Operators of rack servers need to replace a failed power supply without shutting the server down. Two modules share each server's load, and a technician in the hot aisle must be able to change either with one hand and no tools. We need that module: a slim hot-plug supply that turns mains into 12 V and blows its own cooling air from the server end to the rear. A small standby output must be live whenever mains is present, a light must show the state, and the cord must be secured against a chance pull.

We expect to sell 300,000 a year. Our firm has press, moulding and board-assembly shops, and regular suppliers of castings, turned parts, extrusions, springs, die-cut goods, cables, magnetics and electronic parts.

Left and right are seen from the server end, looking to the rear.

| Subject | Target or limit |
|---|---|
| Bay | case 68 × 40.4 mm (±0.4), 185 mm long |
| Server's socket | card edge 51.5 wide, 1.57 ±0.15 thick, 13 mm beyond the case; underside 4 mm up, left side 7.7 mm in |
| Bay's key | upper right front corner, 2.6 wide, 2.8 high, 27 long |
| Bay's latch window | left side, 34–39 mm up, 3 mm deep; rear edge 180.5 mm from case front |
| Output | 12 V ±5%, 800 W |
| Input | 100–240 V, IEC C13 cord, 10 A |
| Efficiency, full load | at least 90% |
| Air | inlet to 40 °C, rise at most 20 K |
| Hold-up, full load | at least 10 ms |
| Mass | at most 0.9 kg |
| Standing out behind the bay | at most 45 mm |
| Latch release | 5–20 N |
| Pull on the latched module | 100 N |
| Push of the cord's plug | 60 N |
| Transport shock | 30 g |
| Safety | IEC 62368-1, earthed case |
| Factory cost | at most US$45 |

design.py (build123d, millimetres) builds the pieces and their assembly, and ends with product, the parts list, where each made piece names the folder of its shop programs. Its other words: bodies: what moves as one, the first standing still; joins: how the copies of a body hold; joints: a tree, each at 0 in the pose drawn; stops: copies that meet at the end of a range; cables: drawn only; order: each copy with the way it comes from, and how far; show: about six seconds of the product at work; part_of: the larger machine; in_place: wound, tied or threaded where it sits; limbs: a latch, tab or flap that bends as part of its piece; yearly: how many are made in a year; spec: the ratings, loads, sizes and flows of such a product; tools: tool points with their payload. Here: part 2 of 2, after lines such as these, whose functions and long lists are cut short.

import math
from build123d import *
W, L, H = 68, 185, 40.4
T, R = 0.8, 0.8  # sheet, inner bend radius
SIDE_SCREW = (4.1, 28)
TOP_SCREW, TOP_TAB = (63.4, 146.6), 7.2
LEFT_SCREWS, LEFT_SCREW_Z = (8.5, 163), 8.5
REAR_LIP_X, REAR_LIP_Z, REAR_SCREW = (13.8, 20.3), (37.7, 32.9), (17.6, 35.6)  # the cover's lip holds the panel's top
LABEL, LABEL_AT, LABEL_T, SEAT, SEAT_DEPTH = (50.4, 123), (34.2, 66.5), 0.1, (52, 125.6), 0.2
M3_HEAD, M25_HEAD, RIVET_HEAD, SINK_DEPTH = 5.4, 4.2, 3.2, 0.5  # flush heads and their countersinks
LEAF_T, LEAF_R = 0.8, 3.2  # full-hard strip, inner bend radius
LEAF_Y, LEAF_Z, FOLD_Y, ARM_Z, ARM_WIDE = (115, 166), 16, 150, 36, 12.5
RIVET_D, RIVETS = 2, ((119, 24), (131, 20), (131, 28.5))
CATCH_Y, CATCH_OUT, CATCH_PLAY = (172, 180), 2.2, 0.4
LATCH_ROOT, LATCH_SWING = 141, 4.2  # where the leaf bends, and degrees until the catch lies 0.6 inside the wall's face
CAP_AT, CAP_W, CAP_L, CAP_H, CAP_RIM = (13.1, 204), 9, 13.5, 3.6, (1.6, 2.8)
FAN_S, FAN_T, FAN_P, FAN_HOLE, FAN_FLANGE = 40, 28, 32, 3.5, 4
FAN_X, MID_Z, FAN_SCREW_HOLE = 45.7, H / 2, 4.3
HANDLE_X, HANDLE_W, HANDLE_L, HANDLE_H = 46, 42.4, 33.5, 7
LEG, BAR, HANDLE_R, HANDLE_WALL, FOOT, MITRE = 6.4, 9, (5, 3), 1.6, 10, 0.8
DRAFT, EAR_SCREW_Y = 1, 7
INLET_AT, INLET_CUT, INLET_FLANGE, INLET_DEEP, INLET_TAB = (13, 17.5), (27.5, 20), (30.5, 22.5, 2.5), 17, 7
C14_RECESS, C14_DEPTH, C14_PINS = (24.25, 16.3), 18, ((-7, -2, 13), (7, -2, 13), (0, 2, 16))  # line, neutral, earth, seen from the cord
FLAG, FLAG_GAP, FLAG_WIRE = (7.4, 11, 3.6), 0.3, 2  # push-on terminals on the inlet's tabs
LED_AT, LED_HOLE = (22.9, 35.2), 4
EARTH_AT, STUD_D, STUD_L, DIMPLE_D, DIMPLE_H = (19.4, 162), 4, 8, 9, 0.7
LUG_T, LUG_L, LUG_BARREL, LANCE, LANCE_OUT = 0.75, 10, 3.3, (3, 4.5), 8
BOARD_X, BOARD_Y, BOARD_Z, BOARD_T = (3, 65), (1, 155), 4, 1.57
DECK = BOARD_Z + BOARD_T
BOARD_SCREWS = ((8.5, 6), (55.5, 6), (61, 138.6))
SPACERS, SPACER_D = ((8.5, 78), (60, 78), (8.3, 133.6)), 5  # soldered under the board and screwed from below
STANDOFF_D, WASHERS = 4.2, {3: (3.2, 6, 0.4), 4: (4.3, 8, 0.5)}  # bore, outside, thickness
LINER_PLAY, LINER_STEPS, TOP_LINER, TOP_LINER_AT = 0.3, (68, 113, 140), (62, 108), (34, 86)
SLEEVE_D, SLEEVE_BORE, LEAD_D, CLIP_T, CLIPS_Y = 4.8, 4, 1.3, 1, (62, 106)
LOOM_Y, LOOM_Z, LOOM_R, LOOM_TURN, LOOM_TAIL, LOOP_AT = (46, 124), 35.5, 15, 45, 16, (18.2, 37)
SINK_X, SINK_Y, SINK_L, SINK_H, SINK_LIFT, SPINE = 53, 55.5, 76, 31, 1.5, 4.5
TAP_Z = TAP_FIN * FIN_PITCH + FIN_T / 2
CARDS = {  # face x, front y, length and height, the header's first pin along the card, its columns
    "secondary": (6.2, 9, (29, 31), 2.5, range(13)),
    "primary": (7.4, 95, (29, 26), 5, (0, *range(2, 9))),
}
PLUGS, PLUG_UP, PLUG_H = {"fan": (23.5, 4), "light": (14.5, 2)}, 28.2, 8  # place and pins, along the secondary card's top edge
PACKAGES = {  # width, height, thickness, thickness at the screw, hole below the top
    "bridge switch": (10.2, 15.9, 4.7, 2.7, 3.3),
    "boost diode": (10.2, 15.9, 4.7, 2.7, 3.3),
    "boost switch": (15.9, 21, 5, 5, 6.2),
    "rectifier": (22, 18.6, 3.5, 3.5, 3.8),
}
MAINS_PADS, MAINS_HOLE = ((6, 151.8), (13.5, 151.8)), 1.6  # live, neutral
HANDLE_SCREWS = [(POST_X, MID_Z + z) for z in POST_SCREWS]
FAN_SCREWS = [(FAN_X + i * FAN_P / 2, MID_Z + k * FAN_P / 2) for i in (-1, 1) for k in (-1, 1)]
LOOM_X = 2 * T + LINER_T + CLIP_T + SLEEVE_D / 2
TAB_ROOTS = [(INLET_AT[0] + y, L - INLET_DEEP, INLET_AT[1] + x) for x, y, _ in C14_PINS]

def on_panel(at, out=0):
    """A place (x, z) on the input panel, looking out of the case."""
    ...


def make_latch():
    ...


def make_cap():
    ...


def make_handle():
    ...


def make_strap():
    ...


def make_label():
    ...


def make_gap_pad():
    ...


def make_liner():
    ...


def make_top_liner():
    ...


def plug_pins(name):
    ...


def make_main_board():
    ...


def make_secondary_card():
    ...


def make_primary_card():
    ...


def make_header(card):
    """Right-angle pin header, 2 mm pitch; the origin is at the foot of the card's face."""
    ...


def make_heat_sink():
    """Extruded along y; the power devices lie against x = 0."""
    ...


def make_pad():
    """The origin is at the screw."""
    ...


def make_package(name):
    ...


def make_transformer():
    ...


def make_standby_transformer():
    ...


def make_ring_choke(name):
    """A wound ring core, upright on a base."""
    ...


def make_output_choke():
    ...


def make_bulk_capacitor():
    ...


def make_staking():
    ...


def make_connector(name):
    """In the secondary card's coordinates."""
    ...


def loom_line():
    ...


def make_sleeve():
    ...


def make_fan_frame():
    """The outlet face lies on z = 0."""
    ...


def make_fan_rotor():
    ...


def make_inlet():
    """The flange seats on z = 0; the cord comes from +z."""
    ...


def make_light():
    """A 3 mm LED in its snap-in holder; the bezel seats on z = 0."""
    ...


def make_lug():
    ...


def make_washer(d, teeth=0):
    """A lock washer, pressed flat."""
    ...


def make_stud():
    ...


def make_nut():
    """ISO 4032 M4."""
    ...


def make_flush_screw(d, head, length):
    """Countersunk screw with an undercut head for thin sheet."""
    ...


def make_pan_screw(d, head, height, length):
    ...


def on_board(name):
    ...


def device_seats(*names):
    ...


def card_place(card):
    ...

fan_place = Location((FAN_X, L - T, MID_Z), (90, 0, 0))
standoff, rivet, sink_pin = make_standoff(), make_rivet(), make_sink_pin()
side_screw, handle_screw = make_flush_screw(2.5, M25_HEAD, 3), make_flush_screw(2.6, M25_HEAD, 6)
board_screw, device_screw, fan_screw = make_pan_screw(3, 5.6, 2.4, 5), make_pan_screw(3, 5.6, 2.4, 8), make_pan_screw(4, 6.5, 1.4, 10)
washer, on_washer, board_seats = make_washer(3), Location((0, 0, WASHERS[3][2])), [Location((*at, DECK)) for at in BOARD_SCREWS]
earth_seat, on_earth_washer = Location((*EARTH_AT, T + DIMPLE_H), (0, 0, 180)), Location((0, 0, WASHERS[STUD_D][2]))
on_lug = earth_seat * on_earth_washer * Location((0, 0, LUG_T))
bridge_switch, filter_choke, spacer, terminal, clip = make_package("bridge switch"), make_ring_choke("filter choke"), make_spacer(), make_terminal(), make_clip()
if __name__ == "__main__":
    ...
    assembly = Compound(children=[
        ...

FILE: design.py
        Location() * make_latch(),  # Latch-1
        Location((*CAP_AT, ARM_Z + LEAF_T / 2)) * make_cap(),  # Latch cap-1
        *[Location((0, *at), (0, -90, 0)) * rivet for at in RIVETS],  # Rivet
        Location((HANDLE_X, L, MID_Z)) * make_handle(),  # Handle-1

        Location((HANDLE_X, L + HANDLE_L - BAR / 2, MID_Z)) * make_strap(),  # Cord strap-1
        *[Location((x, L - T, z), (90, 0, 0)) * handle_screw for x, z in HANDLE_SCREWS],  # Handle screw
        Location((W, L + EAR_SCREW_Y, MID_Z), (0, 90, 0)) * handle_screw,  # Handle screw-3
        Location((*LABEL_AT, H - SEAT_DEPTH)) * make_label(),  # Label-1
        Location() * make_liner(),  # Liner-1
        Location((*TOP_LINER_AT, H - T - SEAT_DEPTH)) * make_top_liner(),  # Top liner-1
        Location((*TOP_SCREW, H)) * make_flush_screw(3, M3_HEAD, 4),  # Top screw-1
        Location((W, *SIDE_SCREW), (0, 90, 0)) * side_screw,  # Side screw-1
        *[Location((0, y, LEFT_SCREW_Z), (0, -90, 0)) * side_screw for y in LEFT_SCREWS],  # Side screw
        on_panel(REAR_SCREW, T) * side_screw,  # Side screw-4
        *[Location(at) * standoff for at in BOARD_SCREWS],  # Standoff
        *[seat * washer for seat in (*board_seats, *device_seats(*PACKAGES))],  # Spring washer
        *[seat * on_washer * board_screw for seat in board_seats],  # Board screw
        *[Location((*at, T)) * spacer for at in SPACERS],  # Spacer
        *[Location(at, (180, 0, 0)) * side_screw for at in SPACERS],  # Floor screw
        Location((0, 0, T)) * make_gap_pad(),  # Gap pad-1
        Location((*EARTH_AT, DIMPLE_H)) * make_stud(),  # Earth stud-1
        earth_seat * make_washer(STUD_D, teeth=8),  # Toothed washer-1
        earth_seat * on_earth_washer * make_lug(),  # Earth lug-1
        on_lug * make_washer(STUD_D),  # Earth washer-1
        on_lug * on_earth_washer * make_nut(),  # Earth nut-1
        Plane((INLET_AT[0], L, INLET_AT[1]), (0, 0, 1), (0, 1, 0)).location * make_inlet(),  # Inlet-1
        *[Location(root) * terminal for root in TAB_ROOTS],  # Inlet terminal
        on_panel(LED_AT) * make_light(),  # Status LED-1
        fan_place * make_fan_frame(),  # Fan frame-1
        fan_place * make_fan_rotor(),  # Fan rotor-1
        *[on_panel(at) * fan_screw for at in FAN_SCREWS],  # Fan screw
        Location((0, 0, BOARD_Z)) * make_main_board(),  # Main board-1
        card_place("secondary") * make_secondary_card(),  # Secondary card-1
        card_place("primary") * make_primary_card(),  # Primary card-1
        Location((*CARDS["secondary"][:2], DECK)) * make_header("secondary"),  # Secondary header-1
        Location((*CARDS["primary"][:2], DECK)) * make_header("primary"),  # Primary header-1
        Location((SINK_X, SINK_Y, DECK + SINK_LIFT)) * make_heat_sink(),  # Heat sink-1
        on_board("boost switch")[0] * Plane.YZ.location * Location((0, SINK_LIFT + TAP_Z)) * make_pad(),  # Insulating pad-1
        *[place * sink_pin for place in on_board("sink pin")],  # Sink pin
        *[place * bridge_switch for place in on_board("bridge switch")],  # Bridge switch
        on_board("boost diode")[0] * make_package("boost diode"),  # Boost diode-1
        on_board("boost switch")[0] * make_package("boost switch"),  # Boost switch-1
        on_board("rectifier")[0] * make_package("rectifier"),  # Rectifier-1
        *[seat * on_washer * device_screw for seat in device_seats("bridge switch", "boost diode", "rectifier")],  # Device screw
        device_seats("boost switch")[0] * on_washer * make_pan_screw(3, 5.6, 2.4, 10),  # Long device screw-1
        on_board("transformer")[0] * make_transformer(),  # Transformer-1
        on_board("standby transformer")[0] * make_standby_transformer(),  # Standby transformer-1
        on_board("resonant choke")[0] * make_ring_choke("resonant choke"),  # Resonant choke-1
        on_board("boost choke")[0] * make_ring_choke("boost choke"),  # Boost choke-1
        *[place * filter_choke for place in on_board("filter choke")],  # Filter choke
        on_board("output choke")[0] * make_output_choke(),  # Output choke-1
        on_board("bulk capacitor")[0] * make_bulk_capacitor(),  # Bulk capacitor-1
        on_board("bulk capacitor")[0] * make_staking(),  # Staking compound-1
        card_place("secondary") * make_connector("fan"),  # Fan connector-1
        card_place("secondary") * make_connector("light"),  # Light connector-1
        Location((0, 0, LOOM_Z)) * make_sleeve(),  # Sleeve-1
        *[Location((LOOM_X, y, LOOM_Z)) * clip for y in CLIPS_Y],  # Cable clip
    ])


def copies(name, count):
    return [f"{name}-{k + 1}" for k in range(count)]


def bought(name, material, finish, grams, **more):
    return {"bought": name, "material": material, "finish": finish, "grams": grams, **more}


def flush_screw(name, grams, d, pitch, length):
    return bought(name, "steel", "zinc steel", grams, threads=[{"male": True, "d": d, "pitch": pitch, "from": [0, 0, -SINK_DEPTH], "to": [0, 0, -length]}])


def put(names, way, travel=45):
    return {"put": names, "from": way, "travel": travel}


def wire(d, colour, *points):
    return {"d": d, "finish": f"{colour} plastic", "through": [["case", at, way] for at, way in points]}


def flag_mouth(tab, side):
    """Where a lead leaves the terminal on one of the inlet's tabs."""
    x, y, z = TAB_ROOTS[tab]
    return [x + side[0] * FLAG[0] / 2, y - FLAG_GAP - FLAG[1] + FLAG_WIRE, z], side


def loom_lead(k, colour, start, pin):
    """One of six leads: from the fan or the light through the sleeve, and in a loop to its plug."""
    line, (face, front) = loom_line(), CARDS["secondary"][:2]
    ends = [(edge @ 1, -(edge % 1)) for edge in reversed(line.edges())] + [(line @ 0, -(line % 0))]
    inside = [(at + Vector(0, 0, LEAD_D).rotate(Axis((0, 0, 0), way), 60 * k) + Vector(0, 0, LOOM_Z), way) for at, way in ends]
    return wire(LEAD_D, colour, (start, FRONT), *[(list(at), list(way)) for at, way in inside],
                ([LOOP_AT[0] + k * LEAD_D, LOOP_AT[1], LOOM_Z], FRONT), ([face + PLUG_H, front + pin[0], DECK + pin[1]], LEFT))


ABOVE, BELOW, LEFT, RIGHT, FRONT, REAR = [0, 0, 1], [0, 0, -1], [-1, 0, 0], [1, 0, 0], [0, -1, 0], [0, 1, 0]
FAN = "axial fan 40 x 40 x 28, 12 V 14 W 30 CFM 600 Pa, ball bearings, four-wire"
DEVICES = [*copies("Bridge switch", 2), "Boost diode-1", "Boost switch-1", "Rectifier-1"]
STANDING = ["Transformer-1", "Standby transformer-1", "Resonant choke-1", "Boost choke-1", *copies("Filter choke", 2), "Output choke-1", "Bulk capacitor-1"]
SPRING_WASHERS, CONNECTORS = copies("Spring washer", 8), ["Fan connector-1", "Light connector-1"]
LEAD_STARTS = [[FAN_X - 15 + k, L - T - FAN_T, MID_Z + 13 - k] for k in (1.5, 0.5, -0.5, -1.5)] + [[LED_AT[0] + x, L - 10, LED_AT[1]] for x in (1.27, -1.27)]

product = {
    "name": "800 W hot-plug server power supply",
    "yearly": 300000,
    "part_of": "rack server",
    "pieces": {
        "Base": {"folder": "base", "material": "galvanised steel DX51D", "finish": "zinc steel"},
        "Cover": {"folder": "cover", "material": "galvanised steel DX51D", "finish": "zinc steel"},
        "Latch": {"folder": "latch", "material": "stainless spring steel 301", "finish": "stainless steel"},
        "Latch cap": {"folder": "latch_cap", "material": "PC-ABS V0", "finish": "#7a1f3d plastic"},
        "Handle": {"folder": "handle", "material": "PA6-GF30 V0", "finish": "black plastic"},
        "Label": {"folder": "label", "material": "PET", "finish": "white plastic"},
        "Liner": {"folder": "liner", "material": "PC V0", "finish": "black plastic"},
        "Top liner": {"folder": "top_liner", "material": "PC V0", "finish": "black plastic"},
        "Heat sink": {"folder": "heat_sink", "material": "aluminium 6063-T6", "finish": "aluminium"},
        "Insulating pad": {"folder": "insulating_pad", "material": "silicone", "finish": "grey rubber"},  # ceramic-filled on glass cloth, 2 W/mK
        "Gap pad": {"folder": "gap_pad", "material": "silicone", "finish": "grey rubber"},  # soft and ceramic-filled, 3 W/mK
        "Main board": {"folder": "main_board", "material": "FR4", "finish": "green plastic"},
        "Secondary card": {"folder": "secondary_card", "material": "FR4", "finish": "green plastic"},
        "Primary card": {"folder": "primary_card", "material": "FR4", "finish": "green plastic"},
        "Cord strap": bought("hook-and-loop cable strap 15 x 180", "fabric", "black fabric", 2),
        "Fan frame": bought(FAN, "PBT-GF30 V0", "black plastic", 30),

        "Fan rotor": bought(FAN, "PBT-GF30 V0", "black plastic", 18),
        "Inlet": bought("IEC appliance inlet C14, 10 A 250 V, snap-in, 0.8 mm panel", "PA6 V0", "black plastic", 10),
        "Status LED": bought("LED 3 mm green 10 mA in a snap-in holder, with leads", "PC", "green plastic", 0.3),
        "Inlet terminal": bought("flag push-on terminal 4.8 x 0.8, crimped, in an insulating housing", "brass, tinned", "white plastic", 0.7),
        "Earth stud": bought("self-clinching stud M4 x 8, thin head, for sheet from 0.51", "steel", "zinc steel", 0.8,
                             threads=[{"male": True, "d": STUD_D, "pitch": 0.7, "from": [0, 0, T], "to": [0, 0, STUD_L]}]),
        "Earth lug": bought("crimp ring terminal M4, bare, 0.5-1.5 mm2", "copper, tinned", "tin", 0.5),
        "Toothed washer": bought("toothed lock washer DIN 6797 J 4.3", "spring steel", "zinc steel", 0.1),
        "Earth washer": bought("curved spring washer DIN 137 A 4.3 x 8 x 0.5", "spring steel", "zinc steel", 0.14),
        "Earth nut": {"bought": "ISO4032 M4"},
        "Spring washer": bought("curved spring washer DIN 137 A 3.2 x 6 x 0.4", "spring steel", "zinc steel", 0.06),
        "Standoff": bought("self-clinching standoff M3 x 4, barrel 4.2, for sheet from 0.63", "steel", "zinc steel", 0.25,
                           threads=[{"male": False, "d": 3, "pitch": 0.5, "from": [0, 0, BOARD_Z], "to": [0, 0, 0]}]),
        "Spacer": bought("surface-mount spacer M2.5 x 3.2, 5 across", "brass, tinned", "tin", 0.4,
                         threads=[{"male": False, "d": 2.5, "pitch": 0.45, "from": [0, 0, 0], "to": [0, 0, BOARD_Z - T]}]),
        "Rivet": bought("countersunk rivet 2 x 4", "steel", "zinc steel", 0.1, set=True),
        "Top screw": flush_screw("countersunk screw M3 x 4, undercut head, cross recess, locking patch", 0.23, 3, 0.5, 4),
        "Side screw": flush_screw("countersunk screw M2.5 x 3, undercut head, cross recess, locking patch", 0.11, 2.5, 0.45, 3),
        "Floor screw": flush_screw("countersunk screw M2.5 x 3, undercut head, cross recess, locking patch", 0.11, 2.5, 0.45, 3),
        "Handle screw": flush_screw("countersunk thread-forming screw 2.6 x 6 for plastics, undercut head", 0.24, 2.6, -0.9, 6),
        "Board screw": {"bought": "ISO7045 M3x5"},
        "Device screw": {"bought": "ISO7045 M3x8"},
        "Long device screw": {"bought": "ISO7045 M3x10"},
        "Fan screw": bought("thread-forming fan screw 4 x 10, low pan head", "steel", "zinc steel", 1.1,
                            threads=[{"male": True, "d": 4, "pitch": -1.4, "from": [0, 0, 0], "to": [0, 0, -10]}]),
        "Sink pin": bought("knurled solder pin 2 x 9 with collar", "brass, tinned", "tin", 0.3),
        "Secondary header": bought("right-angle pin header 2 x 13, 2 mm pitch", "PA6 V0", "black plastic", 1),
        "Primary header": bought("right-angle pin header 2 x 9, 2 mm pitch, 2 pins left out", "PA6 V0", "black plastic", 1),
        "Fan connector": bought("wire-to-board connector, 4 pins at 2 mm, header and plug", "PA6 V0", "white plastic", 0.5),
        "Light connector": bought("wire-to-board connector, 2 pins at 2 mm, header and plug", "PA6 V0", "white plastic", 0.3),
        "Sleeve": bought("silicone-coated glass-fibre sleeve 4 x 0.4, 4 kV, 200 C", "silicone", "black rubber", 1),
        "Cable clip": bought("self-adhesive cable clip for 5 mm", "PA6 V0", "white plastic", 0.2, flexible=True),
        "Bridge switch": bought("MOSFET 600 V 0.18 ohm, TO-220 full pack, loss 4 W", "epoxy", "black plastic", 2),
        "Boost diode": bought("silicon carbide diode 650 V 8 A, TO-220 full pack, loss 3.5 W", "epoxy", "black plastic", 2),
        "Boost switch": bought("MOSFET 600 V 0.06 ohm, TO-247, loss 9 W", "epoxy", "black plastic", 6),
        "Rectifier": bought("bridge rectifier 600 V 25 A, GBU, loss 15 W", "epoxy", "black plastic", 4),
        "Transformer": bought("ferrite transformer PQ35, 16:1:1, 100 uH, 800 W, loss 7 W, reinforced insulation", "ferrite and copper", "yellow plastic", 110),
        "Standby transformer": bought("flyback transformer E16/8/8, 12 V 1.5 A with bias winding", "ferrite and copper", "yellow plastic", 10),
        "Resonant choke": bought("litz ring choke 9 uH 6 A", "ferrite and copper", "copper", 14),
        "Boost choke": bought("powder ring choke 600 uH 10 A, 80 turns of 1.2 on a 27 mm core", "ferrite and copper", "copper", 70),
        "Filter choke": bought("common-mode ring choke 2 x 4 mH 10 A, 2 x 10 turns of 1.2 on a 16 mm nanocrystalline core", "iron and copper", "copper", 14),
        "Output choke": bought("rod choke 120 nH 70 A, two wires of 3", "ferrite and copper", "copper", 20),
        "Bulk capacitor": bought("electrolytic capacitor 470 uF 450 V, 30 x 40, 105 C", "aluminium", "black plastic", 42),
        "Staking compound": bought("silicone staking compound, flame-retardant", "silicone", "white rubber", 1),
    },
    "bodies": {"case": ["Base-1"], "rotor": ["Fan rotor-1"]},
    "joins": [
        *[[name, "Base-1", "press"] for name in (*copies("Standoff", 3), "Earth stud-1")],  # clinched: the sheet flows into a groove under the head
        *[[name, "Heat sink-1", "press"] for name in copies("Sink pin", 2)],
        *[[name, "Main board-1", "solder"] for name in (*DEVICES, *STANDING, *copies("Sink pin", 2), *copies("Spacer", 3), "Secondary header-1", "Primary header-1")],
        *[[name, "Secondary card-1", "solder"] for name in ("Secondary header-1", *CONNECTORS)], ["Primary header-1", "Primary card-1", "solder"],
        ["Staking compound-1", "Main board-1", "glue"], ["Staking compound-1", "Bulk capacitor-1", "glue"],
        ["Transformer-1", "Main board-1", "glue"], ["Boost choke-1", "Main board-1", "glue"],
        ["Label-1", "Cover-1", "glue"], ["Top liner-1", "Cover-1", "glue"], ["Liner-1", "Base-1", "glue"],
        *[[name, "Liner-1", "glue"] for name in copies("Cable clip", 2)], *[["Sleeve-1", name, "clamp"] for name in copies("Cable clip", 2)],
        *[[name, "Inlet-1", "press"] for name in copies("Inlet terminal", 3)],
        *[[name, "Latch-1", "stake"] for name in copies("Rivet", 3)],
        ["Latch cap-1", "Latch-1", "snap"], ["Inlet-1", "Base-1", "snap"], ["Status LED-1", "Base-1", "snap"],
        ["Cord strap-1", "Handle-1", "tie"],
    ],
    "joints": [{"name": "fan", "type": "hinge", "on": "case", "moves": "rotor", "at": [FAN_X, L - T, MID_Z], "axis": FRONT}],
    "limbs": [{"name": "latch", "of": "Latch-1", "box": [[-5, LATCH_ROOT, LEAF_Z - 1], [20, 225, H]], "at": [T + LEAF_T / 2, LATCH_ROOT, ARM_Z],
               "axis": BELOW, "range": [0, LATCH_SWING], "with": ["Latch cap-1"]}],
    "stops": [{"joint": "latch", "at": LATCH_SWING, "between": ["latch", "Base-1"]}],
    "cables": [
        # Brown and blue are soldered into the board with its other parts; the green and yellow lead is crimped in its lug.
        wire(2.2, "brown", flag_mouth(0, LEFT), ([MAINS_PADS[0][0] - 1.3, MAINS_PADS[0][1] + 4, 12], FRONT), ([*MAINS_PADS[0], DECK], BELOW)),
        wire(2.2, "blue", flag_mouth(1, RIGHT), ([MAINS_PADS[1][0] + 4.5, MAINS_PADS[1][1] + 2, 21], BELOW), ([*MAINS_PADS[1], DECK], BELOW)),
        wire(2.2, "green", flag_mouth(2, LEFT), ([5, EARTH_AT[1], 11], BELOW),
             ([EARTH_AT[0] - LUG_L, EARTH_AT[1], T + DIMPLE_H + WASHERS[STUD_D][2] + LUG_BARREL / 2], RIGHT)),
        *[loom_lead(k, *lead) for k, lead in enumerate(zip(("blue", "yellow", "red", "black", "black", "red"), LEAD_STARTS, reversed(plug_pins("light") + plug_pins("fan"))))],
    ],
    "order": [
        {"put": ["Base-1"]},
        put([*copies("Standoff", 3), "Earth stud-1"], BELOW, 12),
        put(["Handle-1"], REAR, 20), put(copies("Handle screw", 2), FRONT, 10), put(["Handle screw-3"], RIGHT, 10),
        put(["Toothed washer-1"], ABOVE), put(["Earth lug-1"], ABOVE), put(["Earth washer-1"], ABOVE), put(["Earth nut-1"], ABOVE),
        {"put": ["Liner-1"], "path": [[0, 0, 3.5], [0, -14, 0], [0, 0, 45]]}, put(["Gap pad-1"], ABOVE),
        {"group": "sink", "steps": [
            {"put": ["Heat sink-1"]}, put(copies("Sink pin", 2), BELOW, 10), put(["Insulating pad-1"], BELOW, 30), put(DEVICES, BELOW, 30),
            put(SPRING_WASHERS[3:], LEFT, 20), put([*copies("Device screw", 4), "Long device screw-1"], LEFT, 25)]},
        {"group": "secondary", "steps": [{"put": ["Secondary card-1"]}, put(["Secondary header-1", *CONNECTORS], RIGHT, 10)]},
        {"group": "primary", "steps": [{"put": ["Primary card-1"]}, put(["Primary header-1"], RIGHT, 10)]},
        {"group": "board", "steps": [
            {"put": ["Main board-1"]}, put(copies("Spacer", 3), BELOW, 10), put(STANDING, ABOVE), put(["@sink"], ABOVE),
            put(["@secondary"], ABOVE), put(["@primary"], ABOVE), {"put": ["Staking compound-1"], "in_place": "poured"}]},
        {"put": ["@board"], "path": [[0, 0, 3], [0, -14, 0], [0, 0, 45]]},
        put(copies("Floor screw", 3), BELOW, 10), put(SPRING_WASHERS[:3], ABOVE), put(copies("Board screw", 3), ABOVE),
        put(["Inlet-1"], REAR, 30), *[{"put": [f"Inlet terminal-{k}"], "path": [[0, -INLET_TAB, 0], [0, 0, 45]]} for k in (1, 3, 2)],
        put(["Status LED-1"], REAR, 15), put(["Fan frame-1", "Fan rotor-1"], ABOVE), put(copies("Fan screw", 4), REAR, 15),
        put(copies("Cable clip", 2), ABOVE, 15), put(["Sleeve-1"], ABOVE, 15),
        {"group": "lid", "steps": [
            {"put": ["Cover-1"]}, {"put": ["Latch-1"], "path": [[3.5, 0, 0], [0, 0, -45]]}, put(copies("Rivet", 3), LEFT, 10), put(["Top liner-1"], BELOW)]},
        {"put": ["@lid"], "path": [[-2, 0, 0], [0, 0, 45]]},  # it comes down clear of the liner and the laps, and is then pushed shut sideways
        put(["Top screw-1"], ABOVE, 10), put(["Side screw-1"], RIGHT, 10), put(["Side screw-2", "Side screw-3"], LEFT, 10), put(["Side screw-4"], REAR, 10),
        put(["Latch cap-1"], REAR, 15),
        put(["Label-1"], ABOVE, 10), {"put": ["Cord strap-1"], "in_place": "wound"},
    ],
    "show": [{"move": {"latch": LATCH_SWING}, "seconds": 0.8}, {"move": {"latch": 0}, "seconds": 0.5}, {"light": True, "seconds": 0.7},
             {"move": {"fan": 2160}, "seconds": 4, "steady": True}],
    "spec": {
        "volts": 230, "watts": 800, "size": [W + CATCH_OUT, None, H],  # it takes 100 to 240 V; the devices' losses are those at 100 V
        "mates": [["Inlet-1", "C14"], ["Fan frame-1", "fan 40"], ["Base-1", "fan 40 seat"]],
        "swap": {"pull": REAR, "grip": "Handle-1", "release": "latch", "tools": False},
        "air": {"in": FRONT, "watts": 80, "rise": 20},
        "live": {"Heat sink-1": 340},
        "loads": [{"on": "Handle-1", "newtons": 100, "way": REAR, "at": [HANDLE_X, L + HANDLE_L - BAR, MID_Z]},
                  {"on": "Inlet-1", "newtons": 60, "way": FRONT, "at": [INLET_AT[0], L + INLET_FLANGE[2] - C14_DEPTH, INLET_AT[1]]}],
    },
}
